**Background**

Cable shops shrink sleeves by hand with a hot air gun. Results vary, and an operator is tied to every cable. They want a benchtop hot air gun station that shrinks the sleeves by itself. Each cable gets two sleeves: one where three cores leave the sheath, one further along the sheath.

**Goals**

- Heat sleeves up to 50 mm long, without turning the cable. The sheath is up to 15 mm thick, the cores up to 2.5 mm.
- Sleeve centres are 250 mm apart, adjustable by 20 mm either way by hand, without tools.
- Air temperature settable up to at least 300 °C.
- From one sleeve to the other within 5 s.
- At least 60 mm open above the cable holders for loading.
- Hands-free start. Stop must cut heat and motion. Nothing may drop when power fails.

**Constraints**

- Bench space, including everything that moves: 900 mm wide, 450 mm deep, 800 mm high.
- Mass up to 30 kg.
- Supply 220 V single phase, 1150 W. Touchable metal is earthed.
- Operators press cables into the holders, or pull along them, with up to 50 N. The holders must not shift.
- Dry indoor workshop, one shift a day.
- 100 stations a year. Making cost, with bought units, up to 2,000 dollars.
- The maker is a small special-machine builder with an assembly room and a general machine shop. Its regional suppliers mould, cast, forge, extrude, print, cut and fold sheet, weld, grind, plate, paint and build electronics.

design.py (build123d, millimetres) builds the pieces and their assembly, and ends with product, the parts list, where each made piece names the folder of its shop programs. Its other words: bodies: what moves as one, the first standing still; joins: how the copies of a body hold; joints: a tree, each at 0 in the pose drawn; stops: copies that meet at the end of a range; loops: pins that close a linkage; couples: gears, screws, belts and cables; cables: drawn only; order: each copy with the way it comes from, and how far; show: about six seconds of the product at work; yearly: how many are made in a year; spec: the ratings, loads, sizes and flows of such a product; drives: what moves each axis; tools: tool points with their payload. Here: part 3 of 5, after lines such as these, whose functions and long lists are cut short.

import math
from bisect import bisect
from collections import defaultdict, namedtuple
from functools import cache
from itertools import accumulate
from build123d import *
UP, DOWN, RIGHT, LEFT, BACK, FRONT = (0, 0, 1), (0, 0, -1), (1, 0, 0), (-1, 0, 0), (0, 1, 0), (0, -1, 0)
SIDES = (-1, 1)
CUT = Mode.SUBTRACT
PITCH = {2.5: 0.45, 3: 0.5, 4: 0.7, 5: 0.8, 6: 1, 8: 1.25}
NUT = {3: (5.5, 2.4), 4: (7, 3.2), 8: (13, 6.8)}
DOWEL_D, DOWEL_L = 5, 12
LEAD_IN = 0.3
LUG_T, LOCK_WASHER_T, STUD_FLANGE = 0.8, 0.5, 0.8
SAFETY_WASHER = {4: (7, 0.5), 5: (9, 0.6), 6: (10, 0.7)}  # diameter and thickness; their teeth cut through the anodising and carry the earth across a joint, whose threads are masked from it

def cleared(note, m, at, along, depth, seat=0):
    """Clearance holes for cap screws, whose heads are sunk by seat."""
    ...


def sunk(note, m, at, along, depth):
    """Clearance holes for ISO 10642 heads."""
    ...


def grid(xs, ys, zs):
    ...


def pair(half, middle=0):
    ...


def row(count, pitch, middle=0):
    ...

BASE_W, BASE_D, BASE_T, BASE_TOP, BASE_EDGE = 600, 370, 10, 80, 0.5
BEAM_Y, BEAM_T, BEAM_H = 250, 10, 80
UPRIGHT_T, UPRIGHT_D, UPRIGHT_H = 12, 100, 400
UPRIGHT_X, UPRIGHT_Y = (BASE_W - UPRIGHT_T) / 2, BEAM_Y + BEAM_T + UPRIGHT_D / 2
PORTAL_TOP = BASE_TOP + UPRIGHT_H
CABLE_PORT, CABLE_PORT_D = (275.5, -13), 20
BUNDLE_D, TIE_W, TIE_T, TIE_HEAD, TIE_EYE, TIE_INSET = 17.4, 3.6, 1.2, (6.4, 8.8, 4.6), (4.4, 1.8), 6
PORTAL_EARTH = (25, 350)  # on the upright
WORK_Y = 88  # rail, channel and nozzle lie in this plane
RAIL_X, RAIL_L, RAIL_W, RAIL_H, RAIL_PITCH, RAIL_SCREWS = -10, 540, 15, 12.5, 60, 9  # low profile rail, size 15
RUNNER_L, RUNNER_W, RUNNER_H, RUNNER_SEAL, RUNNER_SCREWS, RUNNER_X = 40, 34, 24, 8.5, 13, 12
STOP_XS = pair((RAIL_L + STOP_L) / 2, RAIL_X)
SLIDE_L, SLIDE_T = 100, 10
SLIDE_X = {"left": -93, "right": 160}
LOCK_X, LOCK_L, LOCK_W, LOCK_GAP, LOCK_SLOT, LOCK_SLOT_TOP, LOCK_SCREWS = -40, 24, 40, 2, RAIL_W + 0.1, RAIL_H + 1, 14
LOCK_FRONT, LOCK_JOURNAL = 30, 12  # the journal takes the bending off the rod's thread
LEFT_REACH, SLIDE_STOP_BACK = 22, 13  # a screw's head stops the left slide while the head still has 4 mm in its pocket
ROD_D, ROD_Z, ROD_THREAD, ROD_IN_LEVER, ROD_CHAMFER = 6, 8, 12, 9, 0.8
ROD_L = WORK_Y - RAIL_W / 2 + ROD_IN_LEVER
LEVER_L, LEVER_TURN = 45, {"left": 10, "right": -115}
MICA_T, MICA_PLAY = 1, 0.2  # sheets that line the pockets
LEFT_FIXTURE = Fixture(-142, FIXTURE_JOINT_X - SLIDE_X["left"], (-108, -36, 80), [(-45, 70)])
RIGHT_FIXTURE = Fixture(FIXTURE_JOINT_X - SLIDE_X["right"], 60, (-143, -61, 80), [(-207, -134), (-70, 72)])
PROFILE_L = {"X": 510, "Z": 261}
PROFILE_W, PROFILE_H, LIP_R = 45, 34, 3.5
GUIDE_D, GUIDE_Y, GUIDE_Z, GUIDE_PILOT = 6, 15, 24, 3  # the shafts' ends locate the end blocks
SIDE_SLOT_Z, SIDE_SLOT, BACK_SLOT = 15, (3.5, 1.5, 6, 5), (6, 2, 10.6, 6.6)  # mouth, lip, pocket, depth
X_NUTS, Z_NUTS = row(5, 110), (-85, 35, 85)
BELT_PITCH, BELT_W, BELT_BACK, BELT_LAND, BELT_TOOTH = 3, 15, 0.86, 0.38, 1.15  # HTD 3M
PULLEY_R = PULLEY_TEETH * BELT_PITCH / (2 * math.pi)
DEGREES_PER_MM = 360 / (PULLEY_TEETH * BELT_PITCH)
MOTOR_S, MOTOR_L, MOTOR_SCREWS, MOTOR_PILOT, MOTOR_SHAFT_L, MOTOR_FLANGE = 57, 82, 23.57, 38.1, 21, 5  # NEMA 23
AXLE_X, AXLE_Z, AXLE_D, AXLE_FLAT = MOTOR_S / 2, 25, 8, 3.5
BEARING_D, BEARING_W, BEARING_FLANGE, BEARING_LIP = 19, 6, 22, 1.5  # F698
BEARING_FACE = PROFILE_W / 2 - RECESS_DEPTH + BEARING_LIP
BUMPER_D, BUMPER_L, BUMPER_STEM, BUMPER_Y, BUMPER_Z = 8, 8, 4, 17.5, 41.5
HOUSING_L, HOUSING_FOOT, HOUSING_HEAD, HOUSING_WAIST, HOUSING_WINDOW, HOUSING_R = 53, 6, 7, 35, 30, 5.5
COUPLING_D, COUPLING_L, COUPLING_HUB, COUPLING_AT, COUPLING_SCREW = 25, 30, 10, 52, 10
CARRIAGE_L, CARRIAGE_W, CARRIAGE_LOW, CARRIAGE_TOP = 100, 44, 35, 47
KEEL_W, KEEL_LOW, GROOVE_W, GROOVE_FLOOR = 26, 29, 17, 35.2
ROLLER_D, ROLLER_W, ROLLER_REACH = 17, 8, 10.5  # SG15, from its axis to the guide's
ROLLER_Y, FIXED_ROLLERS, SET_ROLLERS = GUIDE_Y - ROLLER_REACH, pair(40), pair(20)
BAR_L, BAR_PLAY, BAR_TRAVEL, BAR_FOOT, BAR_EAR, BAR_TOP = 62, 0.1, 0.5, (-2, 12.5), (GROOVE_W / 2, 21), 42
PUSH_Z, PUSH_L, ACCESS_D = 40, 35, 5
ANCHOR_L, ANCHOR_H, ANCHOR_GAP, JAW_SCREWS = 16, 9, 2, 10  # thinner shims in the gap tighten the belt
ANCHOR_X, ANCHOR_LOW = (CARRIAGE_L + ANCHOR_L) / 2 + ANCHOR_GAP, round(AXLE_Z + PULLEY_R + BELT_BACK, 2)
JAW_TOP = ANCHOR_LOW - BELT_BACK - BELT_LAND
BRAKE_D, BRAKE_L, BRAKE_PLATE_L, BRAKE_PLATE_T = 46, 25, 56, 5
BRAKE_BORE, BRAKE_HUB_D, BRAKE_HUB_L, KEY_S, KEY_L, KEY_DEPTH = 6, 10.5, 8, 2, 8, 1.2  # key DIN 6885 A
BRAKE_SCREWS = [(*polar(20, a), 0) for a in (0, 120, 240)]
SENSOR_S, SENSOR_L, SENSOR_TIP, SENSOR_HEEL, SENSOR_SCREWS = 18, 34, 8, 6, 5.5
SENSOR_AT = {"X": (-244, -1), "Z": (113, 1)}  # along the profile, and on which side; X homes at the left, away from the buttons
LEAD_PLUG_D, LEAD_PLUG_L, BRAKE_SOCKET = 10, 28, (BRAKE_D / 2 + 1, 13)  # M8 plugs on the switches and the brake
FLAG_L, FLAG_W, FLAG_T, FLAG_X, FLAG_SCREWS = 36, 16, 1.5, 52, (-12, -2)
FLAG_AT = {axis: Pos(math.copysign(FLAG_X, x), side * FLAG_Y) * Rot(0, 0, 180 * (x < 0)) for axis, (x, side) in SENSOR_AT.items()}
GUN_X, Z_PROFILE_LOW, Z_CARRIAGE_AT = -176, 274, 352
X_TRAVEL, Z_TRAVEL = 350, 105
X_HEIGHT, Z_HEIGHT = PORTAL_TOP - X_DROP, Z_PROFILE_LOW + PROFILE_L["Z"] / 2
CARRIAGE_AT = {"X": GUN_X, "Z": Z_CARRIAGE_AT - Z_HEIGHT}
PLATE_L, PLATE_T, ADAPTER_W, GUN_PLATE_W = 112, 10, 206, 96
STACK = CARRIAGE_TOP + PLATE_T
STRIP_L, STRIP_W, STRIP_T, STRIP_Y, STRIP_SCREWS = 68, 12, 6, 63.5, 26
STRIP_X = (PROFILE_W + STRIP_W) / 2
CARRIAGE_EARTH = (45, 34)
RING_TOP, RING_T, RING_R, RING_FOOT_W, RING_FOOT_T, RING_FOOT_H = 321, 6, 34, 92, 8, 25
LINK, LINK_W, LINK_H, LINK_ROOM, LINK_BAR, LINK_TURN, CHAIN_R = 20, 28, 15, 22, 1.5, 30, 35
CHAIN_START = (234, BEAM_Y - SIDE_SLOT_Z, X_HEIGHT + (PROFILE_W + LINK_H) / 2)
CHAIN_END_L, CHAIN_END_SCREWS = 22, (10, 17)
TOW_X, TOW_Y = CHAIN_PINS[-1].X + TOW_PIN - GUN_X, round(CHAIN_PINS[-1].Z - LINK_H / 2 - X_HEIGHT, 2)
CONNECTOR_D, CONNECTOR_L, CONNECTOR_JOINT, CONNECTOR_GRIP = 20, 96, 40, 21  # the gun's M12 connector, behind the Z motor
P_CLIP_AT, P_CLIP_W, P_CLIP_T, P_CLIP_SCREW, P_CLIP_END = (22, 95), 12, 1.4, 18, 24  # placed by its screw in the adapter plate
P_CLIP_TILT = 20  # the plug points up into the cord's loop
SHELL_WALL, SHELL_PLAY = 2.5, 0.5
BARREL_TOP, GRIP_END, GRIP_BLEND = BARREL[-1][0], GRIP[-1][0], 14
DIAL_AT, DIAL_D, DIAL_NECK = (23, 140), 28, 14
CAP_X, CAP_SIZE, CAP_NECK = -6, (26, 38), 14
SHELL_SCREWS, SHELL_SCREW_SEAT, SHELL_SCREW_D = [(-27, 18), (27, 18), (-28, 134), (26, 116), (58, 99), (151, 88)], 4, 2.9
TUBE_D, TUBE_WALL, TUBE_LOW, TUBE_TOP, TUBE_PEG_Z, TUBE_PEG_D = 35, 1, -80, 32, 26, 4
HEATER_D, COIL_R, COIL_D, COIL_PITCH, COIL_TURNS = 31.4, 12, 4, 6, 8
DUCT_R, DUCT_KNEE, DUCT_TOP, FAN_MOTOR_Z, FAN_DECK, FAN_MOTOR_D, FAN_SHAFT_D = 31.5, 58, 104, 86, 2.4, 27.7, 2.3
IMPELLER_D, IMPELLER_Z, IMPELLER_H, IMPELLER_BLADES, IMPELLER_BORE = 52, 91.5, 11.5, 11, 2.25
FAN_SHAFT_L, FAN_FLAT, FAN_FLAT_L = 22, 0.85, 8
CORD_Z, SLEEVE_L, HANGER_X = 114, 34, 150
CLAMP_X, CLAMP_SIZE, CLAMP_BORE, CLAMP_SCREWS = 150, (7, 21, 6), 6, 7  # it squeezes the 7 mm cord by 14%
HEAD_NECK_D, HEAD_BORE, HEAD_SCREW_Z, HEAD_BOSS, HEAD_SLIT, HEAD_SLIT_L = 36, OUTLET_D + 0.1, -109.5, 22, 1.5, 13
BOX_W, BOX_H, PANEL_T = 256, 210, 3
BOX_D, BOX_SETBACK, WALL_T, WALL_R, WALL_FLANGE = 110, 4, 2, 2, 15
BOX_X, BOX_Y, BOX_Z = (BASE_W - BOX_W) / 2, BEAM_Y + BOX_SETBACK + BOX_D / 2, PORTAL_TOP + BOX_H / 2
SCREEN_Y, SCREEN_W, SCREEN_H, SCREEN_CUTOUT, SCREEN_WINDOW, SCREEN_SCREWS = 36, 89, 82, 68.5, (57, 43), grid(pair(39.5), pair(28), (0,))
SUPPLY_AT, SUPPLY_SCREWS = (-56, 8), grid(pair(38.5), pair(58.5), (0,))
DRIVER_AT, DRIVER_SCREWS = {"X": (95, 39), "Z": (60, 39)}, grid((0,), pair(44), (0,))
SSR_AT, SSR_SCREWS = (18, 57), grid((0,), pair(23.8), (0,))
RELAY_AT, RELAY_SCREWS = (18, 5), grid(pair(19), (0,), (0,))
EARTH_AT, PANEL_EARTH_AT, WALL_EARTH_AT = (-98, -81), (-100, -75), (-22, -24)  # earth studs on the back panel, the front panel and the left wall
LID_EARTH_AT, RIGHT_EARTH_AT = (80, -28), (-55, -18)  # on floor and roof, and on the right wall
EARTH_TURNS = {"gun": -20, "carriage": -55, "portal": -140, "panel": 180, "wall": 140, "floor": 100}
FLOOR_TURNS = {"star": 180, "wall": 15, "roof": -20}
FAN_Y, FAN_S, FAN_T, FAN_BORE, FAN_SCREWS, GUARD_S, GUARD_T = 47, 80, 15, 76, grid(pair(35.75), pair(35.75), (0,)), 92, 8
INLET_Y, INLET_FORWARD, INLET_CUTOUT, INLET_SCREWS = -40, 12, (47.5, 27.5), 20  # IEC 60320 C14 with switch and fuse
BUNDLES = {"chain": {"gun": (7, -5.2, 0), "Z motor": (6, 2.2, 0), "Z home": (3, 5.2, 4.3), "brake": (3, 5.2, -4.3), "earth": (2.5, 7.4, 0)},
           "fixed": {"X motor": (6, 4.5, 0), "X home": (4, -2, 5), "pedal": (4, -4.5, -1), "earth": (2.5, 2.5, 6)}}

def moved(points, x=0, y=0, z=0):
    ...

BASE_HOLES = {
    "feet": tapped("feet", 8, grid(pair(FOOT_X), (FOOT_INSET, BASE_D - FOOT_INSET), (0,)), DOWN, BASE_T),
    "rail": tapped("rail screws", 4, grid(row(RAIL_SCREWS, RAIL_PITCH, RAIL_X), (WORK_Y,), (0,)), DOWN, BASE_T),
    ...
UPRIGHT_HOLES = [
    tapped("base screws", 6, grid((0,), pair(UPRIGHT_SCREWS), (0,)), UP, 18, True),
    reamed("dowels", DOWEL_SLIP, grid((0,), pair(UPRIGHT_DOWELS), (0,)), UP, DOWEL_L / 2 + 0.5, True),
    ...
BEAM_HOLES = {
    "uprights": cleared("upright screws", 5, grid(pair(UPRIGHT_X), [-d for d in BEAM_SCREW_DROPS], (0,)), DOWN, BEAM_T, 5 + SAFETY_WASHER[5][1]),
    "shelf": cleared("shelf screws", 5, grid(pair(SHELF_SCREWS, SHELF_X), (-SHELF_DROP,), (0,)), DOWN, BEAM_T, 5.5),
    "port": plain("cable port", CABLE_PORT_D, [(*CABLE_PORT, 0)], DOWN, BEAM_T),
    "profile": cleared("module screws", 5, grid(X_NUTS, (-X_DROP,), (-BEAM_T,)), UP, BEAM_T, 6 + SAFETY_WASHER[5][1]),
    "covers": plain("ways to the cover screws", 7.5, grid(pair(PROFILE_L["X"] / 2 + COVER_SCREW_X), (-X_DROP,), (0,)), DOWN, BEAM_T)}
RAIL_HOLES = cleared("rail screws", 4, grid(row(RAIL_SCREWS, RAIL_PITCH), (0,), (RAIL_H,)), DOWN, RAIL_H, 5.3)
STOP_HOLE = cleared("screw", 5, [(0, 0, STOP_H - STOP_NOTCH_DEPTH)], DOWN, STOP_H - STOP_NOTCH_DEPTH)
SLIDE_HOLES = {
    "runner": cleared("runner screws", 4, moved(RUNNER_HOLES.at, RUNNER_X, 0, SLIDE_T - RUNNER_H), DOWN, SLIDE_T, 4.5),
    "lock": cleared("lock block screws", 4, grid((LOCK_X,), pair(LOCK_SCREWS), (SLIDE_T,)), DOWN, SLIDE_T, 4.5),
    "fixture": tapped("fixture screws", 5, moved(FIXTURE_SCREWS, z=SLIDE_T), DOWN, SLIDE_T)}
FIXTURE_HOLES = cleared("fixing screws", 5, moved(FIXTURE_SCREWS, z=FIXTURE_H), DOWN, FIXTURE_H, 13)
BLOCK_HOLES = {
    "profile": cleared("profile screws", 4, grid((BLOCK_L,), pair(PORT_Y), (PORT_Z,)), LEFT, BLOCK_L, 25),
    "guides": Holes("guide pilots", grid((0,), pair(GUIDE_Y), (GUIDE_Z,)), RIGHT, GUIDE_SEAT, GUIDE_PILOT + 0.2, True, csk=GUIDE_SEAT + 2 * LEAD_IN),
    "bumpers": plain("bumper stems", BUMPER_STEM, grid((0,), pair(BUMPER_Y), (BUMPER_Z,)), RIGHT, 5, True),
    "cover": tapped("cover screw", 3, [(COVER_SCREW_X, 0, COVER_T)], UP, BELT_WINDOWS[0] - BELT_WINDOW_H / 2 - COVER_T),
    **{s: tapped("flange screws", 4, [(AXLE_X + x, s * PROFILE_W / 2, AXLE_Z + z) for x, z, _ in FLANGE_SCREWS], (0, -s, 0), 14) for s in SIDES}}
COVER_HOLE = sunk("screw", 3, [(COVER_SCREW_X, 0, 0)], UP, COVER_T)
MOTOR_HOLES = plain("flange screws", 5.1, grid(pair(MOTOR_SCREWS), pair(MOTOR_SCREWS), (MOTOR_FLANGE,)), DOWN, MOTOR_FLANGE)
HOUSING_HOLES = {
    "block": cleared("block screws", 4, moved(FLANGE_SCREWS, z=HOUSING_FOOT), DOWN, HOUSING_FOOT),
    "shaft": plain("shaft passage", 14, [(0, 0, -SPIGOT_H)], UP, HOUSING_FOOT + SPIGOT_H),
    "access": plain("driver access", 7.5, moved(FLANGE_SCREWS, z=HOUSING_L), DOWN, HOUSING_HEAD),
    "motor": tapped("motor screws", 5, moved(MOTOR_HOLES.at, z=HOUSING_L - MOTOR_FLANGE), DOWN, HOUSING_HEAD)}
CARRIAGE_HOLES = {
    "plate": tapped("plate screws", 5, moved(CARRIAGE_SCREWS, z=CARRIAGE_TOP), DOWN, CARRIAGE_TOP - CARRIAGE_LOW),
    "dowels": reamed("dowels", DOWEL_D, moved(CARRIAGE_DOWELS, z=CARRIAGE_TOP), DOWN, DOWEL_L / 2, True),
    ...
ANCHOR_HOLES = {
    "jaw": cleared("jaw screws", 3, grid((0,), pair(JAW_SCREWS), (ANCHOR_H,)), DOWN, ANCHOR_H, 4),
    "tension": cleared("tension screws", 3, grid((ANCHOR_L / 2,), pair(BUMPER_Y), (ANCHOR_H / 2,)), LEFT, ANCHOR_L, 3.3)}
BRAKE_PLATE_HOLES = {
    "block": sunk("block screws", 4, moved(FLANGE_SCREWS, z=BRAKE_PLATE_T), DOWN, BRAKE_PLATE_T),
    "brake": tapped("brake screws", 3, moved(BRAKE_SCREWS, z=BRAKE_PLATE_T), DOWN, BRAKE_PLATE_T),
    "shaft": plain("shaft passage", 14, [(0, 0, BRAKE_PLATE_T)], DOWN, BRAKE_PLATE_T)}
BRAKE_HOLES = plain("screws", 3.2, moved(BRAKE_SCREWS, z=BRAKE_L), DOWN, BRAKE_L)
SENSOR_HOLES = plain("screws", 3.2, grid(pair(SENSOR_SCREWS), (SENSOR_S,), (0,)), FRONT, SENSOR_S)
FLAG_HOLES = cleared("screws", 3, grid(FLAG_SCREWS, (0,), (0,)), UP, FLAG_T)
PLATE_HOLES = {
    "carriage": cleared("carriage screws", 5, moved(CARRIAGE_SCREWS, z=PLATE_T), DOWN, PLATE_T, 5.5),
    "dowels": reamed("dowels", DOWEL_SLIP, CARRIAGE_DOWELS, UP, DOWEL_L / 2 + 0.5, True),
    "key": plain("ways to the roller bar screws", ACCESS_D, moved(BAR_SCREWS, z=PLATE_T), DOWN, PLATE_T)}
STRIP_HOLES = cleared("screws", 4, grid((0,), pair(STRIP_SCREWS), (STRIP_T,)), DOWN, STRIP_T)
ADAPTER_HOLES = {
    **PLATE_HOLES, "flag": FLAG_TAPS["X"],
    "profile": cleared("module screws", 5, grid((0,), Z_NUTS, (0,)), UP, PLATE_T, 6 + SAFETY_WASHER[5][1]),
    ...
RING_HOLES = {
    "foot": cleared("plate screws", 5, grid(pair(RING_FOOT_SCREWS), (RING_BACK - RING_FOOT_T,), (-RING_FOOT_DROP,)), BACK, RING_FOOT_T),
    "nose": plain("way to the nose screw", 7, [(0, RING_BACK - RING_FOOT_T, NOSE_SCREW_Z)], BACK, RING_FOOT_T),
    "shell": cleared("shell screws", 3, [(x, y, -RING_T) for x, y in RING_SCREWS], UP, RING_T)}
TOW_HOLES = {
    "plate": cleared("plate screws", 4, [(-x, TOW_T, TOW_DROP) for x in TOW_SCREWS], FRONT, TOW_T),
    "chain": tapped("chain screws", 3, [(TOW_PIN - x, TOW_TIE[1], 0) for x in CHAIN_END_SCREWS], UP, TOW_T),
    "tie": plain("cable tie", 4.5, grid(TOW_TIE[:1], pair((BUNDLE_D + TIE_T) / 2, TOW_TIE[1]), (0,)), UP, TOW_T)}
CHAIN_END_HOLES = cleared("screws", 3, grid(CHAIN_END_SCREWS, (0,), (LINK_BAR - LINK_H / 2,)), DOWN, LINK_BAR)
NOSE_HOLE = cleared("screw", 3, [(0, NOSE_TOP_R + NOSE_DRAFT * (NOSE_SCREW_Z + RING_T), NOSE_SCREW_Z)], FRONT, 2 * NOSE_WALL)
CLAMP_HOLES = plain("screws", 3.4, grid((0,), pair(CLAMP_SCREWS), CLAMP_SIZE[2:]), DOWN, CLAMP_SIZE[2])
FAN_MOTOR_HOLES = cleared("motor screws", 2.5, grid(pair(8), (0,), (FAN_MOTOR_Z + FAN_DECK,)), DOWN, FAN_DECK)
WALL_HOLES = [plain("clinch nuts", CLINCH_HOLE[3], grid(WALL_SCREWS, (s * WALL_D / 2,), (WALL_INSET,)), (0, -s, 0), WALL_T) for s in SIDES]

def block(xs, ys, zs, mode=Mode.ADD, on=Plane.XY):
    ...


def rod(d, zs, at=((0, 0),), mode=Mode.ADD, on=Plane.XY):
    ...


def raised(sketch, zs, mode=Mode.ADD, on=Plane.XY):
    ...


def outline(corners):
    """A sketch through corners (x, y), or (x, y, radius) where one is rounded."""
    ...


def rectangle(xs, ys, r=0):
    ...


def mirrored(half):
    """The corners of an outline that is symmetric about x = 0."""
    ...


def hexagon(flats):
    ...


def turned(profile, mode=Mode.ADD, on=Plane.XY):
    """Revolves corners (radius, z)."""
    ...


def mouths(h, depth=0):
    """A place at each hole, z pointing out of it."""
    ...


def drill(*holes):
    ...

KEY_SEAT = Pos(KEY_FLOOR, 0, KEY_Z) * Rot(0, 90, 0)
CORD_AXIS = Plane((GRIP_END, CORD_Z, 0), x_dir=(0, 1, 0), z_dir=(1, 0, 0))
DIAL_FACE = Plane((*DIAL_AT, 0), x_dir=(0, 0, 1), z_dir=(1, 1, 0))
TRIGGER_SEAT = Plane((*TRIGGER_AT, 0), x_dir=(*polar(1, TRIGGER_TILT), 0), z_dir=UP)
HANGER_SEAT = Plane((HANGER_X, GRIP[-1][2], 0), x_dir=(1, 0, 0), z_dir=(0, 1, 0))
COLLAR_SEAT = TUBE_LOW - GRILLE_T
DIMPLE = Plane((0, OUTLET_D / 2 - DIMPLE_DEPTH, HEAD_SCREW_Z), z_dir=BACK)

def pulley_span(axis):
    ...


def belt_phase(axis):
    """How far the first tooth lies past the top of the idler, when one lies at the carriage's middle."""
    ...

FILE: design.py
@cache
def make_bearing_outer():
    with BuildPart() as outer:
        turned([(5.8, -BEARING_W), (BEARING_D / 2 - LEAD_IN, -BEARING_W), (BEARING_D / 2, LEAD_IN - BEARING_W), (BEARING_D / 2, -BEARING_LIP), (BEARING_FLANGE / 2, -BEARING_LIP), (BEARING_FLANGE / 2, 0), (8, 0), (8, -0.3), (5.8, -0.3)])
    return outer.part


@cache
def make_roller():
    with BuildPart() as roller:
        rod(ROLLER_D, pair(2.9))
        Torus(ROLLER_REACH, GUIDE_D / 2 + 0.02, mode=CUT)
        rod(8, pair(ROLLER_W / 2))
        rod(5, pair(ROLLER_W), mode=CUT)
    return roller.part


@cache
def make_bumper():
    with BuildPart() as bumper:
        turned([(0, -4.5), (BUMPER_STEM / 2 - 0.5, -4.5), (BUMPER_STEM / 2 + 0.15, -3.8), (BUMPER_STEM / 2 + 0.15, 0), (BUMPER_D / 2, 0), (BUMPER_D / 2, BUMPER_L, 0.6), (0, BUMPER_L)])
    return bumper.part


@cache
def make_brake():
    r, bore_r = BRAKE_D / 2, BRAKE_HUB_D / 2 + 0.5
    with BuildPart() as brake:
        turned([(bore_r, 4.1), (r - 0.5, 4.1), (r - 0.5, 6.6), (r, 6.6), (r, BRAKE_L), (bore_r, BRAKE_L)])
        rod(4.8, (0, 5), BRAKE_SCREWS)
        rod(8, (r - 1, BRAKE_SOCKET[0]), [(0, BRAKE_SOCKET[1])], on=Plane.YZ)
        drill(BRAKE_HOLES)
    return brake.part


@cache
def make_brake_disc():
    with BuildPart() as disc:
        turned([(BRAKE_BORE / 2, 0.05), (16.5, 0.05), (16.5, 4.05), (BRAKE_HUB_D / 2, 4.05), (BRAKE_HUB_D / 2, BRAKE_HUB_L), (BRAKE_BORE / 2, BRAKE_HUB_L)])
        block((0, BRAKE_BORE / 2 + 1), pair(KEY_S / 2), (0, BRAKE_HUB_L), CUT)
    return disc.part


SENSOR_FRONT = SENSOR_L - SENSOR_HEEL


@cache
def make_home_switch():
    with BuildPart() as switch:
        raised(outline(rectangle(pair(SENSOR_S / 2), (0, SENSOR_S), 0.5)), (-SENSOR_HEEL, SENSOR_FRONT - SENSOR_TIP))
        drill(SENSOR_HOLES)
    return switch.part


@cache
def make_home_switch_face():
    with BuildPart() as face:
        raised(outline(rectangle(pair(SENSOR_S / 2), (0, SENSOR_S), 1.5)), (SENSOR_FRONT - SENSOR_TIP, SENSOR_FRONT))
    return face.part


def chain_cheeks(length, outer, pin_x=0, top=LINK_H / 2):
    """A pair of side plates round a pin; inner ones carry the pins, outer ones have the eyes."""
    r, split = LINK_H / 2, (LINK_W + LINK_ROOM) / 4
    for s in SIDES:
        layer = (s * (split + 0.1), s * LINK_W / 2) if outer else (s * LINK_ROOM / 2, s * (split - 0.1))
        rod(LINK_H, layer, [(pin_x, 0)], on=Plane.XZ)
        block((pin_x, pin_x + length), (-r, top), layer, on=Plane.XZ)
        rod(5.4 if outer else 5, (s * LINK_ROOM / 2, s * LINK_W / 2), [(pin_x, 0)], CUT if outer else Mode.ADD, Plane.XZ)


def chain_walls(xs, top=LINK_H / 2):
    for s in SIDES:
        block(xs, (s * LINK_ROOM / 2, s * LINK_W / 2), (-LINK_H / 2, top))


@cache
def make_chain_link():
    r = LINK_H / 2
    with BuildPart() as link:
        chain_cheeks(LINK / 2, False)
        chain_cheeks(-LINK / 2, True, LINK)
        chain_walls((r + 0.4, LINK - r - 0.4))
        for s in SIDES:
            block(pair(4.5, LINK / 2), pair(LINK_ROOM / 2), (s * (r - LINK_BAR), s * r))
    return link.part


def chain_end(outer):
    """A pivoting bracket with low sides."""
    r = LINK_H / 2
    with BuildPart() as end:
        chain_cheeks(LINK / 2, outer, top=-LINK_BAR)
        chain_walls((r + 0.4, CHAIN_END_L), -LINK_BAR)
        block((5.5, CHAIN_END_L), pair(LINK_ROOM / 2), (-r, LINK_BAR - r))
        drill(CHAIN_END_HOLES)
    return end.part


@cache
def make_gun_motor():
    with BuildPart() as motor:
        turned([(0, -37.8), (FAN_MOTOR_D / 2, -37.8, 1), (FAN_MOTOR_D / 2, 0, 1), (5, 0), (5, 2), (1.2, 2), (1.2, -10), (0, -10)])
        rod(2.5, (-3.6, 0), FAN_MOTOR_HOLES.at, CUT)
        for y in pair(9):
            block(pair(1.4), pair(0.25, y), (-42, -37))
    return motor.part


@cache
def make_gun_motor_shaft():
    with BuildPart() as shaft:
        rod(FAN_SHAFT_D, (0, FAN_SHAFT_L))
        block((FAN_FLAT, 2), pair(1.5), (FAN_SHAFT_L - FAN_FLAT_L, FAN_SHAFT_L), CUT)
    return shaft.part


COIL_LOW = TUBE_LOW + 5  # the coil ends below the shells' neck, which only the cold air reaches


@cache
def make_heater_former():
    r, waist, top = HEATER_D / 2, COIL_R - COIL_D / 2 - 0.02, COIL_LOW + COIL_TURNS * COIL_PITCH + 3
    plate = outline(mirrored([(r, TUBE_LOW), (r, COIL_LOW - 3), (waist, COIL_LOW - 3), (waist, top), (r, top), (r, TUBE_TOP)]))
    with BuildPart() as former:
        for plane in (Plane.XZ, Plane.YZ):
            raised(plate, pair(0.5), on=plane)
        block((3, 12), (0, 4), (top + 2, top + 20))  # thermostat
        block((0, -4), (-11, -7), (top + 4, top + 18))  # thermal fuse
    return former.part


@cache
def make_heater_coil():
    with BuildPart() as coil:
        with BuildLine():
            path = Helix(COIL_PITCH, COIL_TURNS * COIL_PITCH, COIL_R, (0, 0, COIL_LOW))
        with BuildSketch(Plane(path @ 0, z_dir=path % 0)):
            RegularPolygon(COIL_D / 2, 8)
        sweep(is_frenet=True)
    return coil.part


@cache
def make_gun_switch():
    with BuildPart() as switch:
        block(pair(15), (5, 19), pair(7))
        for x in pair(5):
            block(pair(0.4, x), (19, 24), pair(2.4))
    return switch.part


ROCKER_PIVOT = (0, 3)


@cache
def make_gun_rocker():
    with BuildPart() as rocker:
        raised(outline([(-13, 5), (-13, -1), (13, -4.5), (13, 1.5), (0, 5)]), pair(5))
        rod(26, pair(5), [ROCKER_PIVOT], Mode.INTERSECT)
    return rocker.part


@cache
def make_dial():
    with BuildPart() as dial:
        turned([(0, 0), (DIAL_D / 2, 0), (DIAL_D / 2, 3, 1.5), (0, 3)])
        block(pair(DIAL_NECK / 2), pair(DIAL_NECK / 2), (-SHELL_WALL - 0.1, 0))
        block(pair(9), pair(8), (-11, -SHELL_WALL - 0.1))
    return dial.part


@cache
def make_dial_knob():
    with BuildPart() as knob:
        turned([(0, 3), (6, 3), (5.5, 6, 1), (0, 6)])
    return knob.part


@cache
def make_cord_sleeve():
    inside = -SHELL_WALL - 0.05
    with BuildPart() as sleeve:
        turned([(3.5, inside - 2.5), (7, inside - 2.5), (7, inside), (5, inside), (5, 0), (7.5, 0), (7.5, 2.5), (5.5, 3.5), (4.8, 23), (7, 28, 4), (4.5, SLEEVE_L), (3.5, SLEEVE_L)])
    return sleeve.part


@cache
def make_grip_foot():
    with BuildPart() as foot:
        turned([(0, -6), (3.5, -6), (3.5, -3.6), (2.5, -3.6), (2.5, -0.5), (5.5, -0.5), (5.5, 6, 4), (0, 6)])
    return foot.part


@cache
def make_screen():
    w, h = SCREEN_W / 2, SCREEN_H / 2
    with BuildPart() as screen:
        raised(outline([(-w, -h, 1), (w, -h, 5), (w, h, 1), (-w, h, 5)]), (0, 6))
        block(pair(w - 2), (-26, 30), (5.6, 6), CUT)
        block(pair(SCREEN_WINDOW[0] / 2 + 2), pair(SCREEN_WINDOW[1] / 2 + 2, 2), (3.5, 6), CUT)
        rod(2.5, (5.4, 6), grid(row(3, 8, 26), (35,), (0,)), CUT)
        raised(outline(rectangle(pair(34), pair(34), 2)), (-28, 0))
        block(pair(8), (-30, -22), (-33, -28))
        rod(3, (0, 4), SCREEN_SCREWS, CUT)
    return screen.part


@cache
def make_screen_glass():
    with BuildPart() as glass:
        block(pair(SCREEN_WINDOW[0] / 2), pair(SCREEN_WINDOW[1] / 2, 2), (3.5, 4.6))
    return glass.part


BUTTON_TABS = row(3, 5.5)  # break, common, make


@cache
def make_button():
    with BuildPart() as button:
        turned([(0, -30), (9, -30), (9, -16), (11, -16), (11, 0), (12.5, 0), (12.5, 1), (10.5, 2.2), (8.6, 2.2), (8.6, -5), (0, -5)])
        for x in BUTTON_TABS:
            block(pair(0.25, x), pair(1.4), (-37, -30))
    return button.part


SUPPLY_TERMINALS = dict(zip(("L", "N", "PE", "-1", "-2", "+1", "+2"), grid(row(7, 9.5), (-72,), (16,))))


@cache
def make_supply():
    with BuildPart() as supply:
        block(pair(48.5), (-62.5, 79.5), (0, 30))
        block(pair(48.5), (-79.5, 0), (0, 4))
        block(pair(34), (-78, -66), (0, 14))
        rod(6.5, (14, 16), SUPPLY_TERMINALS.values())
        with Locations(*grid(row(9, 9), row(3, 42, 8.5), (30,))):
            Box(4, 34, 2, mode=CUT)
        rod(3, (0, 3.6), SUPPLY_SCREWS, CUT)
    return supply.part


@cache
def make_driver():
    with BuildPart() as driver:
        block(pair(16.5), pair(48), (0, 3))
        block(pair(16.5), pair(39), (0, 56))
        with Locations(*grid((-16.5,), (0,), row(7, 7, 30))):
            Box(16, 80, 4, mode=CUT)
        rod(4.5, (0, 3), DRIVER_SCREWS, CUT)
    return driver.part


@cache
def make_driver_plug():
    with BuildPart() as plug:
        block((0, 12), pair(31), (56, 66))
        rod(3, (63, 66), grid((6,), row(12, 5), (0,)), CUT)
    return plug.part


SSR_TERMINALS = grid(pair(14), pair(22), (25,))


@cache
def make_heater_relay():
    with BuildPart() as relay:
        block(pair(22.5), pair(30), (0, 23))
        for s in SIDES:
            block(pair(5), (s * 19, s * 30), (3, 23), CUT)
        rod(7, (23, 25), SSR_TERMINALS)
        rod(4.5, (0, 3), SSR_SCREWS, CUT)
    return relay.part


RELAY_TABS = grid(row(3, 10), pair(6), (42,))


@cache
def make_power_relay():
    with BuildPart() as relay:
        block(pair(22), pair(11), (0, 3))
        block(pair(14), pair(11), (0, 36))
        with Locations(*moved(RELAY_TABS, z=-3)):
            Box(0.8, 4.8, 6)
        rod(3.4, (0, 3), RELAY_SCREWS, CUT)
    return relay.part


INLET_TABS = dict(zip(("PE", "N", "L"), grid(row(3, 14), (0,), (32,))))


@cache
def make_inlet():
    with BuildPart() as inlet:
        raised(outline(mirrored([(6, -25, 4), (14, -15.5), (25.75, -15.5, 2), (25.75, 15.5, 2), (14, 15.5), (6, 25, 4)])), (-3, 0))
        raised(outline(rectangle(pair(23.5), pair(13.5), 2)), (0, 24))
        raised(outline([(-21.5, -8), (-17.5, -12), (-5.5, -12), (-5.5, 12), (-17.5, 12), (-21.5, 8)]), (-3, 14), CUT)
        with Locations((-15.5, 0, 8), (-11.5, -7, 8), (-11.5, 7, 8)):
            Box(4, 2, 12)
        block(pair(3.5, 0.3), pair(11), (-3.8, -3))
        raised(outline([(-8, -3), (-8, -4), (8, -6.5), (8, -3)]), pair(5.5, 14), on=Plane.YZ)
        with Locations(*moved(INLET_TABS.values(), z=-4)):
            Box(0.8, 4.8, 8)
        drill(INLET_HOLES)
    return inlet.part


INLET_HOLES = sunk("screws", 3, grid((0,), pair(INLET_SCREWS), (-3,)), UP, 3)
GUARD_HOLES = cleared("screws", 4, moved(FAN_SCREWS, z=-GUARD_T), UP, GUARD_T, 4.5)


@cache
def make_box_fan():
    with BuildPart() as frame:
        raised(outline(rectangle(pair(FAN_S / 2), pair(FAN_S / 2), 4)), (0, FAN_T))
        rod(FAN_BORE, (0, FAN_T), mode=CUT)
        rod(32, (FAN_T - 2.5, FAN_T))
        block(pair(FAN_S / 2), pair(2), (FAN_T - 2.5, FAN_T))
        block(pair(2), pair(FAN_S / 2), (FAN_T - 2.5, FAN_T))
        rod(8, (4, FAN_T))
        rod(4.3, (0, FAN_T), FAN_SCREWS, CUT)
    return frame.part


@cache
def make_box_fan_rotor():
    with BuildPart() as rotor:
        rod(32, (1, FAN_T - 2.7))
        with PolarLocations(25.5, 7):
            with Locations(Pos(0, 0, 6.5) * Rot(30, 0, 0)):
                Box(22, 14, 1)
        rod(8.1, (3.9, FAN_T), mode=CUT)
    return rotor.part


@cache
def make_fan_guard():
    with BuildPart() as guard:
        raised(outline(rectangle(pair(GUARD_S / 2), pair(GUARD_S / 2), 5)), (-GUARD_T, 0))
        chamfer(guard.edges().group_by(Axis.Z)[0], 2)
        rod(FAN_BORE, (2 - GUARD_T, 0), mode=CUT)
        for x in row(10, 7):
            block(pair(2.2, x), pair(math.sqrt((FAN_BORE / 2) ** 2 - (abs(x) + 3) ** 2)), (-GUARD_T, 0), CUT)
        drill(GUARD_HOLES)
    return guard.part


@cache
def make_gland():
    with BuildPart() as gland:
        turned([(0, 10), (12.5, 10), (12.5, -9), (14, -9), (14, -27, 5), (0, -27)])
        raised(hexagon(30), (-6, 0))
        raised(hexagon(30), (-19, -10))
        rod(18, (-27, 10), mode=CUT)
        rod(21, GLAND_SEAT, mode=CUT)
    return gland.part


GLAND_SEAT = (-24, -14)


@cache
def gland_seal(bundle):
    """Slit to each hole, so that the cables go in with their plugs on."""
    with BuildPart() as seal:
        rod(21, GLAND_SEAT)
        for d, x, y in BUNDLES[bundle].values():
            rod(d + 0.1, GLAND_SEAT, [(x, y)], CUT)
            block(pair(0.1, x), (y, math.copysign(11, y)), GLAND_SEAT, CUT)
    return seal.part


# ---------------------------------------------------------------- where each copy goes, in the order of assembly
AT, BODIES, JOINS, JOINTS, COUPLES, STOPS, DRIVES = defaultdict(list), defaultdict(list, frame=[]), [], [], [], [], []


def facing_front(origin, x_dir=RIGHT):
    return Plane(origin, x_dir=x_dir, z_dir=FRONT).location


BASE = Pos(0, 0, BASE_TOP)
BEAM = facing_front((0, BEAM_Y, PORTAL_TOP))
MODULE = {"X": facing_front((0, BEAM_Y, X_HEIGHT)), "Z": facing_front((GUN_X, BEAM_Y - STACK, Z_HEIGHT), UP)}
PLATE = {axis: MODULE[axis] * Pos(CARRIAGE_AT[axis], 0, CARRIAGE_TOP) for axis in MODULE}
AXLE = {(axis, s): MODULE[axis] * Pos(s * pulley_span(axis) / 2, 0, AXLE_Z) * Rot(90, 0, 0) for axis in MODULE for s in SIDES}
MOTOR = {axis: AXLE[axis, 1] * Pos(0, 0, PROFILE_W / 2 + HOUSING_L) for axis in MODULE}
SENSOR = {axis: MODULE[axis] * Pos(x, s * PROFILE_W / 2, SIDE_SLOT_Z) * Rot(0, 0, 90 - 90 * s) for axis, (x, s) in SENSOR_AT.items()}
BRAKE_PLATE = AXLE["Z", -1] * Rot(180, 0, 0) * Pos(0, 0, PROFILE_W / 2)
SENSOR_PLUG = {axis: at * Pos(-SENSOR_S / 2, SENSOR_S / 2, 0) * Rot(0, -90, 0) for axis, at in SENSOR.items()}
BRAKE_PLUG = BRAKE_PLATE * Pos(BRAKE_SOCKET[0], 0, BRAKE_PLATE_T + BRAKE_SOCKET[1]) * Rot(0, 90, 0)
P_CLIP = PLATE["X"] * Pos(*P_CLIP_AT, 0) * Rot(180, 0, 90 - P_CLIP_TILT) * Pos(-P_CLIP_SCREW, 0, 0)
CONNECTOR = P_CLIP * Pos(0, CONNECTOR_GRIP, CONNECTOR_D / 2 + P_CLIP_T) * Rot(90, 0, 0)
EARTH_LUG = PLATE["X"] * Pos(*CARRIAGE_EARTH, -LOCK_WASHER_T) * Rot(180, 0, -90)
GUN = Pos(GUN_X, WORK_Y, RING_TOP)
SHELL = GUN * facing_front((0, 0, 0))
PANEL = facing_front((BOX_X, BOX_Y - BOX_D / 2, BOX_Z))
BACK_PANEL = PANEL * Pos(0, 0, -BOX_D)
INSIDE = BACK_PANEL * Pos(0, 0, PANEL_T)
STUD_SEAT = STUD_FLANGE + NUT[4][1]
INLET_LUG = INSIDE * Pos(*EARTH_AT, STUD_SEAT)
STAR_LUGS = {name: INLET_LUG * Pos(0, 0, LOCK_WASHER_T + NUT[4][1] + (k + 1) * LUG_T) * Rot(0, 0, a) for k, (name, a) in enumerate(EARTH_TURNS.items())}
PANEL_LUG = PANEL * Pos(*PANEL_EARTH_AT, -PANEL_T - STUD_SEAT) * Rot(180, 0, 0)
RIGHT_UPRIGHT = Pos(UPRIGHT_X, UPRIGHT_Y, BASE_TOP)
PORTAL_LUG = RIGHT_UPRIGHT * Plane((-UPRIGHT_T / 2 - LOCK_WASHER_T, *PORTAL_EARTH), x_dir=DOWN, z_dir=LEFT).location
GUN_STUD = GUN * Plane((TUBE_D / 2, 0, TUBE_PEG_Z), x_dir=UP, z_dir=RIGHT).location
TOW = Pos((PLATE["X"] * Pos(TOW_X, TOW_Y, 0)).position) * Rot(0, 180, 0)
LEFT_WALL = Plane((BOX_X - BOX_W / 2, BOX_Y, BOX_Z), x_dir=UP, z_dir=RIGHT).location
WALL_LUG = LEFT_WALL * Pos(*WALL_EARTH_AT, WALL_T + STUD_SEAT) * Rot(0, 0, 180)
RIGHT_WALL = Plane((BOX_X + BOX_W / 2, BOX_Y, BOX_Z), x_dir=UP, z_dir=LEFT).location
RIGHT_LUG = RIGHT_WALL * Pos(*RIGHT_EARTH_AT, WALL_T + STUD_SEAT) * Rot(0, 0, 180)
FLOOR = Pos(BOX_X, BOX_Y, PORTAL_TOP)
FLOOR_LUGS = {name: FLOOR * Pos(*LID_EARTH_AT, WALL_T + STUD_SEAT + k * LUG_T) * Rot(0, 0, a) for k, (name, a) in enumerate(FLOOR_TURNS.items())}
ROOF = FLOOR * Pos(0, 0, BOX_H) * Rot(180, 0, 0)
ROOF_LUG = ROOF * Pos(LID_EARTH_AT[0], -LID_EARTH_AT[1], WALL_T + STUD_SEAT) * Rot(0, 0, -FLOOR_TURNS["roof"])


def spot(frame, point=(0, 0, 0)):
    return [round(v, 3) for v in (frame * Pos(*point)).position]


def way(frame, direction=UP):
    return [round(v, 6) for v in (frame * Pos(*direction)).position - frame.position]


def fit(piece, places, body="frame"):
    """Notes where copies of a piece go, and gives their names."""
    places = [places] if isinstance(places, Location) else places
    names = [f"{piece}-{len(AT[piece]) + k + 1}" for k in range(len(places))]
    AT[piece] += places
    BODIES[body] += names
    return names


def join(kind, names, to):
    JOINS.extend([name, to[0], kind] for name in names)


def joint(name, kind, on, moves, frame, axis=UP, **more):
    JOINTS.append({"name": name, "type": kind, "on": on, "moves": moves, "at": spot(frame), "axis": way(frame, axis), **more})


class Bench:
    """A list of assembly steps on one body."""

    def __init__(self, body="frame"):
        self.body, self.steps = body, []

    def bring(self, names, source, travel):
        self.steps.append({"put": names, "from": list(source), "travel": travel})
        return names

    def put(self, piece, places, source, travel, body=None):
        return self.bring(fit(piece, places, body or self.body), source, travel)

    def drive(self, piece, places, travel=60, body=None):
        """Copies that come in along their own axis."""
        return self.put(piece, places, way(places[0]), travel, body)

    def screw(self, piece, frame, holes, far_side=False, bonds=0):
        """A screw in each hole, seated at its mouth or at its far end; bonds is the size of a safety washer under its head."""
        seats = [m * Rot(180, 0, 0) for m in mouths(holes, holes.depth)] if far_side else mouths(holes, holes.seat)
        if bonds:
            self.drive(f"Safety washer M{bonds}", [frame * seat for seat in seats], holes.depth + 20)
            seats = [seat * Pos(0, 0, SAFETY_WASHER[bonds][1]) for seat in seats]
        return self.drive(piece, [frame * seat for seat in seats], holes.depth + 50)

    def earth(self, *lugs):
        """Ring lugs under a lock washer and a nut."""
        for lug in lugs:
            self.drive("Earth lug M4", [lug], 20)
        self.drive("Lock washer M4", [lugs[-1] * Pos(0, 0, LUG_T)], 20)
        self.drive("Nut M4", [lugs[-1] * Pos(0, 0, LUG_T + LOCK_WASHER_T)], 20)

    def earth_plate(self, lug):
        """On a screw through a plate: a lock washer bites the seat, which is masked from the coat."""
        self.drive("Lock washer M4", [lug * Pos(0, 0, -LOCK_WASHER_T)], 20)
        self.earth(lug)

    def earth_sheet(self, sheet, *lugs, stud="Panel earth stud"):
        """A stud welded to the sheet's inside, with a nut for the lugs to lie on."""
        join("weld", self.drive(stud, [lugs[0] * Pos(0, 0, -STUD_SEAT)], 20), [f"{sheet}-1"])
        self.drive("Nut M4", [lugs[0] * Pos(0, 0, -NUT[4][1])], 20)
        self.earth(*lugs)

    def mount(self, name, other, source, travel):
        self.steps += [{"group": name, "steps": other.steps}, {"put": [f"@{name}"], "from": list(source), "travel": travel}]


def build_portal(bench):
    base = bench.put("Base", BASE, UP, 20)
    for k, (x, y, _) in enumerate(BASE_HOLES["feet"].at):
        foot = Bench()
        foot.bring(fit("Foot", Pos(x, y, 0)) + fit("Foot pad", Pos(x, y, 0)), UP, 10)
        foot.drive("Nut M8", [Pos(x, y, BASE_TOP - BASE_T - 1.6 - NUT[8][1])])
        foot.drive("Washer M8", [Pos(x, y, BASE_TOP - BASE_T - 1.6)])
        bench.mount(f"foot {k + 1}", foot, DOWN, 20)
    join("press", bench.drive("Dowel", [BASE * m for m in mouths(BASE_HOLES["dowels"], DOWEL_L / 2)]), base)
    bench.put("Upright", [Pos(x, UPRIGHT_Y, BASE_TOP) for x in pair(UPRIGHT_X)], UP, 30)
    bench.screw("Cap screw M6x25", BASE, BASE_HOLES["uprights"], far_side=True, bonds=6)
    bench.put("Beam", BEAM, FRONT, 30)
    bench.screw("Cap screw M5x16", BEAM, BEAM_HOLES["uprights"], bonds=5)
    join("glue", bench.put("Port bush", BEAM * Pos(*CABLE_PORT, -BEAM_T), BACK, 20), ["Beam-1"])
    *_, tie_hole, earth_hole = UPRIGHT_HOLES
    bench.put("Eye tie", Pos(*spot(BEAM, (*CABLE_PORT, -BEAM_T - TIE_INSET))) * Rot(0, 0, 180), LEFT, 30)
    bench.screw("Button screw M4x8", RIGHT_UPRIGHT * Pos(-TIE_EYE[1], 0, 0), tie_hole)
    bench.screw("Long earth stud", RIGHT_UPRIGHT, earth_hole)
    bench.earth_plate(PORTAL_LUG)

def build_slides(bench):
    rail_frame = Pos(RAIL_X, WORK_Y, BASE_TOP)
    frames = {side: Pos(x, WORK_Y, BASE_TOP) for side, x in SLIDE_X.items()}
    bench.put("Rail", rail_frame, UP, 30)
    bench.screw("Cap screw M4x16", rail_frame, RAIL_HOLES)
    for side, frame in frames.items():
        runner = frame * Pos(RUNNER_X, 0, 0)
        bench.bring(fit("Runner", runner, f"{side} slide") + fit("Runner seal", runner, f"{side} slide"), RIGHT, RAIL_L)
    for x in STOP_XS:
        bench.put("Rail stop", Pos(x, WORK_Y, BASE_TOP), UP, 30)
        bench.screw("Cap screw M5x20", Pos(x, WORK_Y, BASE_TOP), STOP_HOLE)
    stop_screw = bench.screw("Cap screw M5x10", BASE, BASE_HOLES["reach"])
    reach = {"left": -LEFT_REACH, "right": RAIL_X + RAIL_L / 2 - (SLIDE_X["right"] + RUNNER_X + RUNNER_L / 2 + RUNNER_SEAL)}
    for side, frame in frames.items():
        slide, lock, plate = f"{side} slide", f"{side} lock", frame * Pos(0, 0, RUNNER_H)
        bench.body = slide
        bench.put("Lock block", frame * Pos(LOCK_X, 0, 0), UP, 30)
        bench.put("Slide plate", plate, UP, 30)
        bench.screw("Cap screw M4x10", plate, SLIDE_HOLES["runner"])
        bench.screw("Cap screw M4x12", plate, SLIDE_HOLES["lock"])
        tip = frame * facing_front((LOCK_X, -RAIL_W / 2, ROD_Z))
        lock_rod = bench.drive("Lock rod", [tip], 100, lock)
        join("glue", bench.drive("Lever", [tip * Pos(0, 0, ROD_L - ROD_IN_LEVER) * Rot(0, 0, LEVER_TURN[side])], 20, lock), lock_rod)  # high-strength thread locker
        seat, (x0, x1, width) = plate * Pos(0, 0, SLIDE_T), (LEFT_FIXTURE if side == "left" else RIGHT_FIXTURE).pocket
        holder = bench.put(f"{side.title()} fixture", seat, UP, 70)
        bench.screw("Cap screw M5x50", seat, FIXTURE_HOLES)
        join("glue", bench.put(f"{side.title()} floor mica", seat, UP, 70), holder)  # heat-proof cement, here and on the walls
        join("glue", bench.put(f"{side.title()} side mica", [seat * Pos(0, y, 0) for y in (0, MICA_T - width)], UP, 70), holder)
        join("glue", bench.put("Core mica" if side == "left" else "Channel mica", seat * Pos(x0, 0, 0), UP, 70), holder)
        join("glue", bench.put("Channel mica", seat * Pos(x1 - MICA_T, 0, 0), UP, 70), holder)
        joint(slide, "slide", "frame", slide, frame * Pos(RUNNER_X, 0, ROD_Z), RIGHT, range=sorted((0, reach[side])), after={lock: -90, "Z": Z_TRAVEL}, holds_by=[lock_rod[0], "Rail-1"])
        joint(lock, "screw", slide, lock, tip, DOWN, pitch=PITCH[ROD_D], range=[-360 * LOCK_FRONT / PITCH[ROD_D], 0], comes_out=True, holds_by=[lock_rod[0], "Rail-1"])
    bench.body = "frame"
    STOPS.extend([{"joint": "left slide", "at": reach["left"], "between": ["Lock block-1", *stop_screw]}, {"joint": "right slide", "at": reach["right"], "between": ["Runner seal-2", "Rail stop-2"]}])


def build_carriage(axis):
    bench, frame = Bench(f"{axis} carriage"), MODULE[axis] * Pos(CARRIAGE_AT[axis], 0, 0)
    carriage = bench.put("Carriage", frame, FRONT, 20)
    bench.put("Roller bar", frame, BACK, 30)
    bench.screw("Button screw M4x10", frame, CARRIAGE_HOLES["bar"])  # a key reaches them through the plate; on Z, with the gun off
    push = Bench(bench.body)  # sets the preload from the carriage's side
    push.drive("Hex screw M4x35", [frame * Pos(0, BAR_EAR[0] - PUSH_L, PUSH_Z) * Rot(90, 0, 0)])
    push.put("Nut M4", frame * mouths(CARRIAGE_HOLES["push"])[0], way(frame, BACK), PUSH_L)
    bench.mount(f"{axis} push screw", push, way(frame, FRONT), PUSH_L)
    studs = [frame * Pos(*p) * Rot(180, 0, 0) for p in grid(FIXED_ROLLERS, (-ROLLER_Y,), (GUIDE_Z,)) + grid(SET_ROLLERS, (ROLLER_Y,), (GUIDE_Z,))]
    bench.drive("Washer M5", [s * Pos(0, 0, GUIDE_Z - KEEL_LOW) for s in studs])
    bench.drive("Roller", studs)  # each turns on its own balls, and is drawn as one piece on the carriage
    bench.drive("Washer M5", [s * Pos(0, 0, ROLLER_W / 2) for s in studs])
    bench.drive("Button screw M5x16", [s * Pos(0, 0, ROLLER_W / 2 + 1) for s in studs])  # with thread locker
    join("press", bench.drive("Dowel", [frame * m for m in mouths(CARRIAGE_HOLES["dowels"], DOWEL_L / 2)]), carriage)
    for s, end in zip(SIDES, ("idler", "drive")):
        clamp, seat = Bench(bench.body), frame * Pos(s * ANCHOR_X, 0, ANCHOR_LOW) * Rot(0, 0, 90 - 90 * s)
        clamp.put("Belt anchor", seat, FRONT, 20)
        clamp.screw("Cap screw M3x12", seat, ANCHOR_HOLES["jaw"])
        clamp.put("Belt jaw", seat * Pos(0, 0, JAW_TOP - ANCHOR_LOW), BACK, 20)
        # a pack of shims from 0.1 to 1 thick is drawn as one ring
        bench.put("Tension shim", [seat * m for m in mouths(ANCHOR_HOLES["tension"], ANCHOR_L + ANCHOR_GAP)], way(seat, RIGHT), 20)
        bench.mount(f"{axis} belt clamp, {end} side", clamp, way(seat, RIGHT), 20)
        bench.screw("Cap screw M3x20", seat, ANCHOR_HOLES["tension"])
    return bench


def build_end(axis, s, body):
    """An end block with its pulley; s is 1 at the motor."""
    bench, wheel = Bench(body), f"{axis} {'pulley' if s > 0 else 'idler'}"
    frame = MODULE[axis] * Pos(s * PROFILE_L[axis] / 2, 0, 0) * Rot(0, 0, 90 - 90 * s)
    spindle = AXLE[axis, s] * Rot(0, 0, 90 - (belt_phase(axis) + s * 6 * BELT_PITCH) * DEGREES_PER_MM)
    braked = (axis, s) == ("Z", -1)
    end = bench.put("End block", frame, FRONT, 20)
    bench.put("Pulley", spindle, way(frame, RIGHT), 60, wheel)
    faces = [spindle * Rot(turn, 0, 0) * Pos(0, 0, BEARING_FACE) for turn in (0, 180)]
    for face in faces:
        outer = fit("Bearing outer ring", face, body)
        bench.bring(outer + fit("Bearing inner ring", face, wheel), way(face), 20)
        join("glue", outer, end)  # retaining compound
    bench.drive("Drive shaft" if s > 0 else "Brake shaft" if braked else "Idler shaft", [spindle * Rot(180 * braked, 0, 0)], 60, wheel)
    for face in faces:
        bench.drive("Circlip", [face], 40, wheel)
    bench.drive("Set screw M4x6", [spindle * Rot(0, 90, 0) * Pos(0, 0, AXLE_FLAT + 6)], 40, wheel)  # with thread locker
    join("press", bench.drive("Bumper", [frame * m for m in mouths(BLOCK_HOLES["bumpers"])]), end)
    joint(wheel, "hinge", body, wheel, AXLE[axis, s], DOWN)
    return bench, frame, spindle


def build_module(axis, body):
    bench, frame, length, rider = Bench(body), MODULE[axis], PROFILE_L[axis], f"{axis} carriage"
    along = way(frame, RIGHT)
    joint(axis, "slide", body, rider, frame * Pos(CARRIAGE_AT[axis], 0, GUIDE_Z), RIGHT, **({"range": [0, X_TRAVEL], "after": {"Z": Z_TRAVEL}} if axis == "X" else {"range": [0, Z_TRAVEL]}))
    track = bench.put(f"{axis} profile", frame, FRONT, 20)
    join("glue", bench.put(f"{axis} guide shaft", [frame * Pos(-length / 2 - GUIDE_PILOT, y, GUIDE_Z) * Rot(0, 90, 0) for y in pair(GUIDE_Y)], along, length + 20), track)  # epoxy, in grooves that close round them
    nuts = X_NUTS if axis == "X" else [X_HEIGHT + z - Z_HEIGHT for z in Z_NUTS]
    bench.put("Slot nut M5", [frame * Pos(x, 0, BACK_SLOT[1]) for x in nuts], along, length)
    bench.put("Square nut M3", [SENSOR[axis] * Pos(x, -SIDE_SLOT[1], 0) * Rot(90, 0, 0) for x in pair(SENSOR_SCREWS)], way(frame, (math.copysign(1, SENSOR_AT[axis][0]), 0, 0)), 60)
    if axis == "X":
        bench.put("Square nut M3", [Pos(*CHAIN_START) * Pos(x, 0, -LINK_H / 2 - SIDE_SLOT[1]) * Rot(180, 0, 0) for x in CHAIN_END_SCREWS], along, 60)
    bench.mount(rider, build_carriage(axis), along, length + CARRIAGE_L)
    ends = {}
    for s in (1, -1):
        end, *ends[s] = build_end(axis, s, body)
        bench.mount(f"{axis} {'drive' if s > 0 else 'idler'} end", end, way(ends[s][0], RIGHT), 30)
        bench.screw("Cap screw M4x40", ends[s][0], BLOCK_HOLES["profile"], bonds=4)
    pulley, idler = (f"Pulley-{len(AT['Pulley']) - k}" for k in (1, 0))
    loop = fit(f"{axis} belt", frame * Pos(0, 0, AXLE_Z) * Rot(90, 0, 0), body)
    bench.steps.append({"put": loop, "in_place": "threaded"})  # an open length whose tails meet in the carriage, drawn closed
    for end_frame, _ in ends.values():
        bench.put("Pulley cover", end_frame, way(end_frame, RIGHT), 70)
        bench.screw("Sunk screw M3x8", end_frame, COVER_HOLE)
    housing, spindle, wheel = AXLE[axis, 1] * Pos(0, 0, PROFILE_W / 2), ends[1][1], f"{axis} pulley"
    bench.drive("Motor housing", [housing])
    bench.screw("Cap screw M4x16", housing, HOUSING_HOLES["block"], bonds=4)
    coupling = spindle * Pos(0, 0, COUPLING_AT)
    bench.bring(fit("Coupling hub", [coupling, coupling * Rot(180, 0, 0)], wheel) + fit("Coupling spider", coupling, wheel), way(housing), 60)
    motor = fit("Motor", MOTOR[axis], body) + fit("Motor shaft", spindle * Pos(0, 0, PROFILE_W / 2 + HOUSING_L), wheel)
    bench.bring(motor + fit("Motor plug", MOTOR[axis], body), way(housing), 40)
    bench.drive("Safety washer M5", [MOTOR[axis] * m for m in mouths(MOTOR_HOLES)], MOTOR_L + 20)
    bench.drive("Cap screw M5x12", [MOTOR[axis] * m * Pos(0, 0, SAFETY_WASHER[5][1]) for m in mouths(MOTOR_HOLES)], MOTOR_L + 20)
    bench.drive("Set screw M4x6", [coupling * Pos(0, 0, z) * Rot(0, 90, 0) * Pos(0, 0, AXLE_FLAT + 6) for z in pair(COUPLING_SCREW)], 40, wheel)  # with thread locker
    switch = fit("Home switch", SENSOR[axis], body) + fit("Home switch face", SENSOR[axis], body) + fit("Home switch plug", SENSOR_PLUG[axis], body)
    bench.bring(switch, way(SENSOR[axis], BACK), 30)
    bench.screw("Cap screw M3x22", SENSOR[axis], SENSOR_HOLES)
    if axis == "Z":  # without power, 0.5 N m of brake holds 0.18 N m of weight
        brake, shaft = BRAKE_PLATE * Pos(0, 0, BRAKE_PLATE_T), ends[-1][1] * Rot(180, 0, 0)
        bench.drive("Brake plate", [BRAKE_PLATE])
        bench.screw("Sunk screw M4x12", BRAKE_PLATE, BRAKE_PLATE_HOLES["block"])
        bench.drive("Key", [shaft * KEY_SEAT], 30, "Z idler")
        bench.bring(fit("Brake", brake, body) + fit("Brake plug", BRAKE_PLUG, body) + fit("Brake disc", shaft * Pos(0, 0, PROFILE_W / 2 + BRAKE_PLATE_T), "Z idler"), way(brake), 40)
        bench.screw("Lock washer M3", brake, BRAKE_HOLES)
        bench.screw("Button screw M3x30", brake * Pos(0, 0, LOCK_WASHER_T), BRAKE_HOLES)
    COUPLES.extend([{"follows": wheel, "drive": axis, "ratio": DEGREES_PER_MM, "between": [f"Belt jaw-{len(AT['Belt jaw'])}", pulley], "belt": loop[0]},
                    {"follows": f"{axis} idler", "drive": wheel, "ratio": 1, "between": [idler, pulley], "belt": loop[0]}])
    # 2 N m holding and 1 N m running, on the pulley's pitch radius
    DRIVES.append({"joint": axis, "by": motor, "rated": int(1000 / PULLEY_R), "peak": int(2000 / PULLEY_R), "speed": 200 if axis == "X" else 100, "brake": axis == "Z"})
    return bench


def build_axes(bench):
    bench.mount("X module", build_module("X", "frame"), FRONT, 60)
    bench.screw("Cap screw M5x10", BEAM, BEAM_HOLES["profile"], bonds=5)
    column, plate = build_module("Z", "X carriage"), PLATE["X"]
    column.put("Adapter plate", plate, BACK, 30)
    strip = plate * Pos(STRIP_X, STRIP_Y, PLATE_T)
    column.put("Square strip", strip, FRONT, 60)
    column.screw("Cap screw M4x12", strip, STRIP_HOLES)
    column.screw("Cap screw M5x10", plate, ADAPTER_HOLES["profile"], bonds=5)
    column.put("Chain bracket", TOW, BACK, 30)
    column.screw("Cap screw M4x10", TOW, TOW_HOLES["plate"])
    column.screw("Earth stud", plate, ADAPTER_HOLES["earth"])
    column.earth_plate(EARTH_LUG)
    clip = column.put("Connector clip", P_CLIP, BACK, 30)
    join("clamp", column.bring(fit("Gun socket", CONNECTOR, column.body) + fit("Gun plug", CONNECTOR, column.body), way(CONNECTOR), 60)[:1], clip)
    column.drive("Cap screw M5x12", [P_CLIP * Pos(P_CLIP_SCREW, 0, 2 * P_CLIP_T)])
    holder = Bench("Z carriage")
    holder.put("Gun plate", PLATE["Z"], FRONT, 20)
    for axis, part, name in (("X", column, "Z module"), ("Z", holder, "gun plate")):
        flag = PLATE[axis] * FLAG_AT[axis] * Pos(0, 0, -FLAG_T)
        part.put("Home flag", flag, BACK, 20)
        part.screw("Button screw M3x6", flag, FLAG_HOLES)
        bench.mount(name, part, FRONT, 100)
        bench.body = part.body
        bench.screw("Cap screw M5x12", PLATE[axis], PLATE_HOLES["carriage"])
    bench.body = "frame"


def gun_unit(body):
    """The gun as it is sold, without its nose."""
    seat, clamp = GUN * Pos(0, 0, FAN_MOTOR_Z), SHELL * Pos(CLAMP_X, CORD_Z)
    places = {
        "Rear shell": SHELL, "Front shell": SHELL, "Rear cap": GUN * Pos(CAP_X, 0, BARREL_TOP), "Cord clamp": clamp,
        "Cord sleeve": SHELL * CORD_AXIS.location, "Grip foot": SHELL * HANGER_SEAT.location, "Grille": GUN * Pos(0, 0, COLLAR_SEAT), "Gun earth stud": GUN_STUD,
        **dict.fromkeys(("Collar", "Heater tube", "Mica sleeve", "Heater former", "Heater coil", "Heater bush", "Fan duct"), GUN),
        "Peg": [GUN * Pos(0, s * (TUBE_D / 2 - TUBE_WALL), TUBE_PEG_Z) * Rot(-90 * s, 0, 0) for s in SIDES],
        "Button screw M2.5x5": [GUN * m for m in mouths(FAN_MOTOR_HOLES)],
        "Tapping screw 2.9x13": [clamp * m for m in mouths(CLAMP_HOLES)] + [SHELL * Pos(x, y, -SHELL_SCREW_SEAT) * Rot(180, 0, 0) for x, y in SHELL_SCREWS]}
    parts = [name for piece, at in places.items() for name in fit(piece, at, body)]
    motor = fit("Gun motor", seat, body) + fit("Gun motor shaft", seat * Pos(0, 0, -9.9), "impeller")
    parts += motor + fit("Impeller", GUN * Pos(0, 0, IMPELLER_Z), "impeller")
    joint("impeller", "hinge", body, "impeller", seat)
    # On 24 V, whatever the dial is set to: 8000 rpm and 3 g/s of air, which 700 W heats to 250 C and 1000 W to 350 C.
    DRIVES.append({"joint": "impeller", "by": motor, "rated": 0.005, "peak": 0.02, "speed": 48000})
    for case, knob, face, pivot, swing in (("Gun switch", "Gun rocker", TRIGGER_SEAT, ROCKER_PIVOT, 15), ("Dial", "Dial knob", DIAL_FACE, (0, 0), 270)):
        control = fit(case, SHELL * face.location, body) + fit(knob, SHELL * face.location, knob.lower())
        joint(knob.lower(), "hinge", body, knob.lower(), SHELL * face.location * Pos(*pivot), range=[0, swing], holds_by=control)
        parts += control
    return parts


def build_gun(bench):
    gun, head, dimple = Bench("Z carriage"), Bench("Z carriage"), GUN * DIMPLE.location
    gun.bring(gun_unit(gun.body), UP, 20)
    gun.put("Gun ring", GUN, DOWN, 130)
    gun.screw("Button screw M3x12", GUN, RING_HOLES["shell"])
    gun.put("Nose", GUN, DOWN, 130)
    gun.drive("Button screw M3x12", [GUN * m for m in mouths(NOSE_HOLE)])
    hood_copy = head.put("Head", GUN, UP, 20)
    join("weld", head.put("Liner", GUN, DOWN, 60), hood_copy)  # TIG, along both arches and both feet
    gun.mount("head", head, DOWN, 30)
    gun.drive("Cone screw M4x12", [dimple])
    gun.drive("Nut M4", [dimple * Pos(0, 0, HEAD_BOSS - DIMPLE.origin.Y)], 20)
    bench.mount("gun", gun, UP, 150)
    bench.body = gun.body
    bench.screw("Cap screw M5x16", GUN, RING_HOLES["foot"])
    bench.body = "frame"


def build_wall(piece, frame, *lugs):
    bench = Bench()
    wall = bench.put(piece, frame, UP, 20)
    for holes in WALL_HOLES:
        join("press", bench.drive("Clinch nut M3", [frame * m * Rot(180, 0, 0) for m in mouths(holes, WALL_T)], 10), wall)
    bench.earth_sheet(piece, *lugs)
    return bench
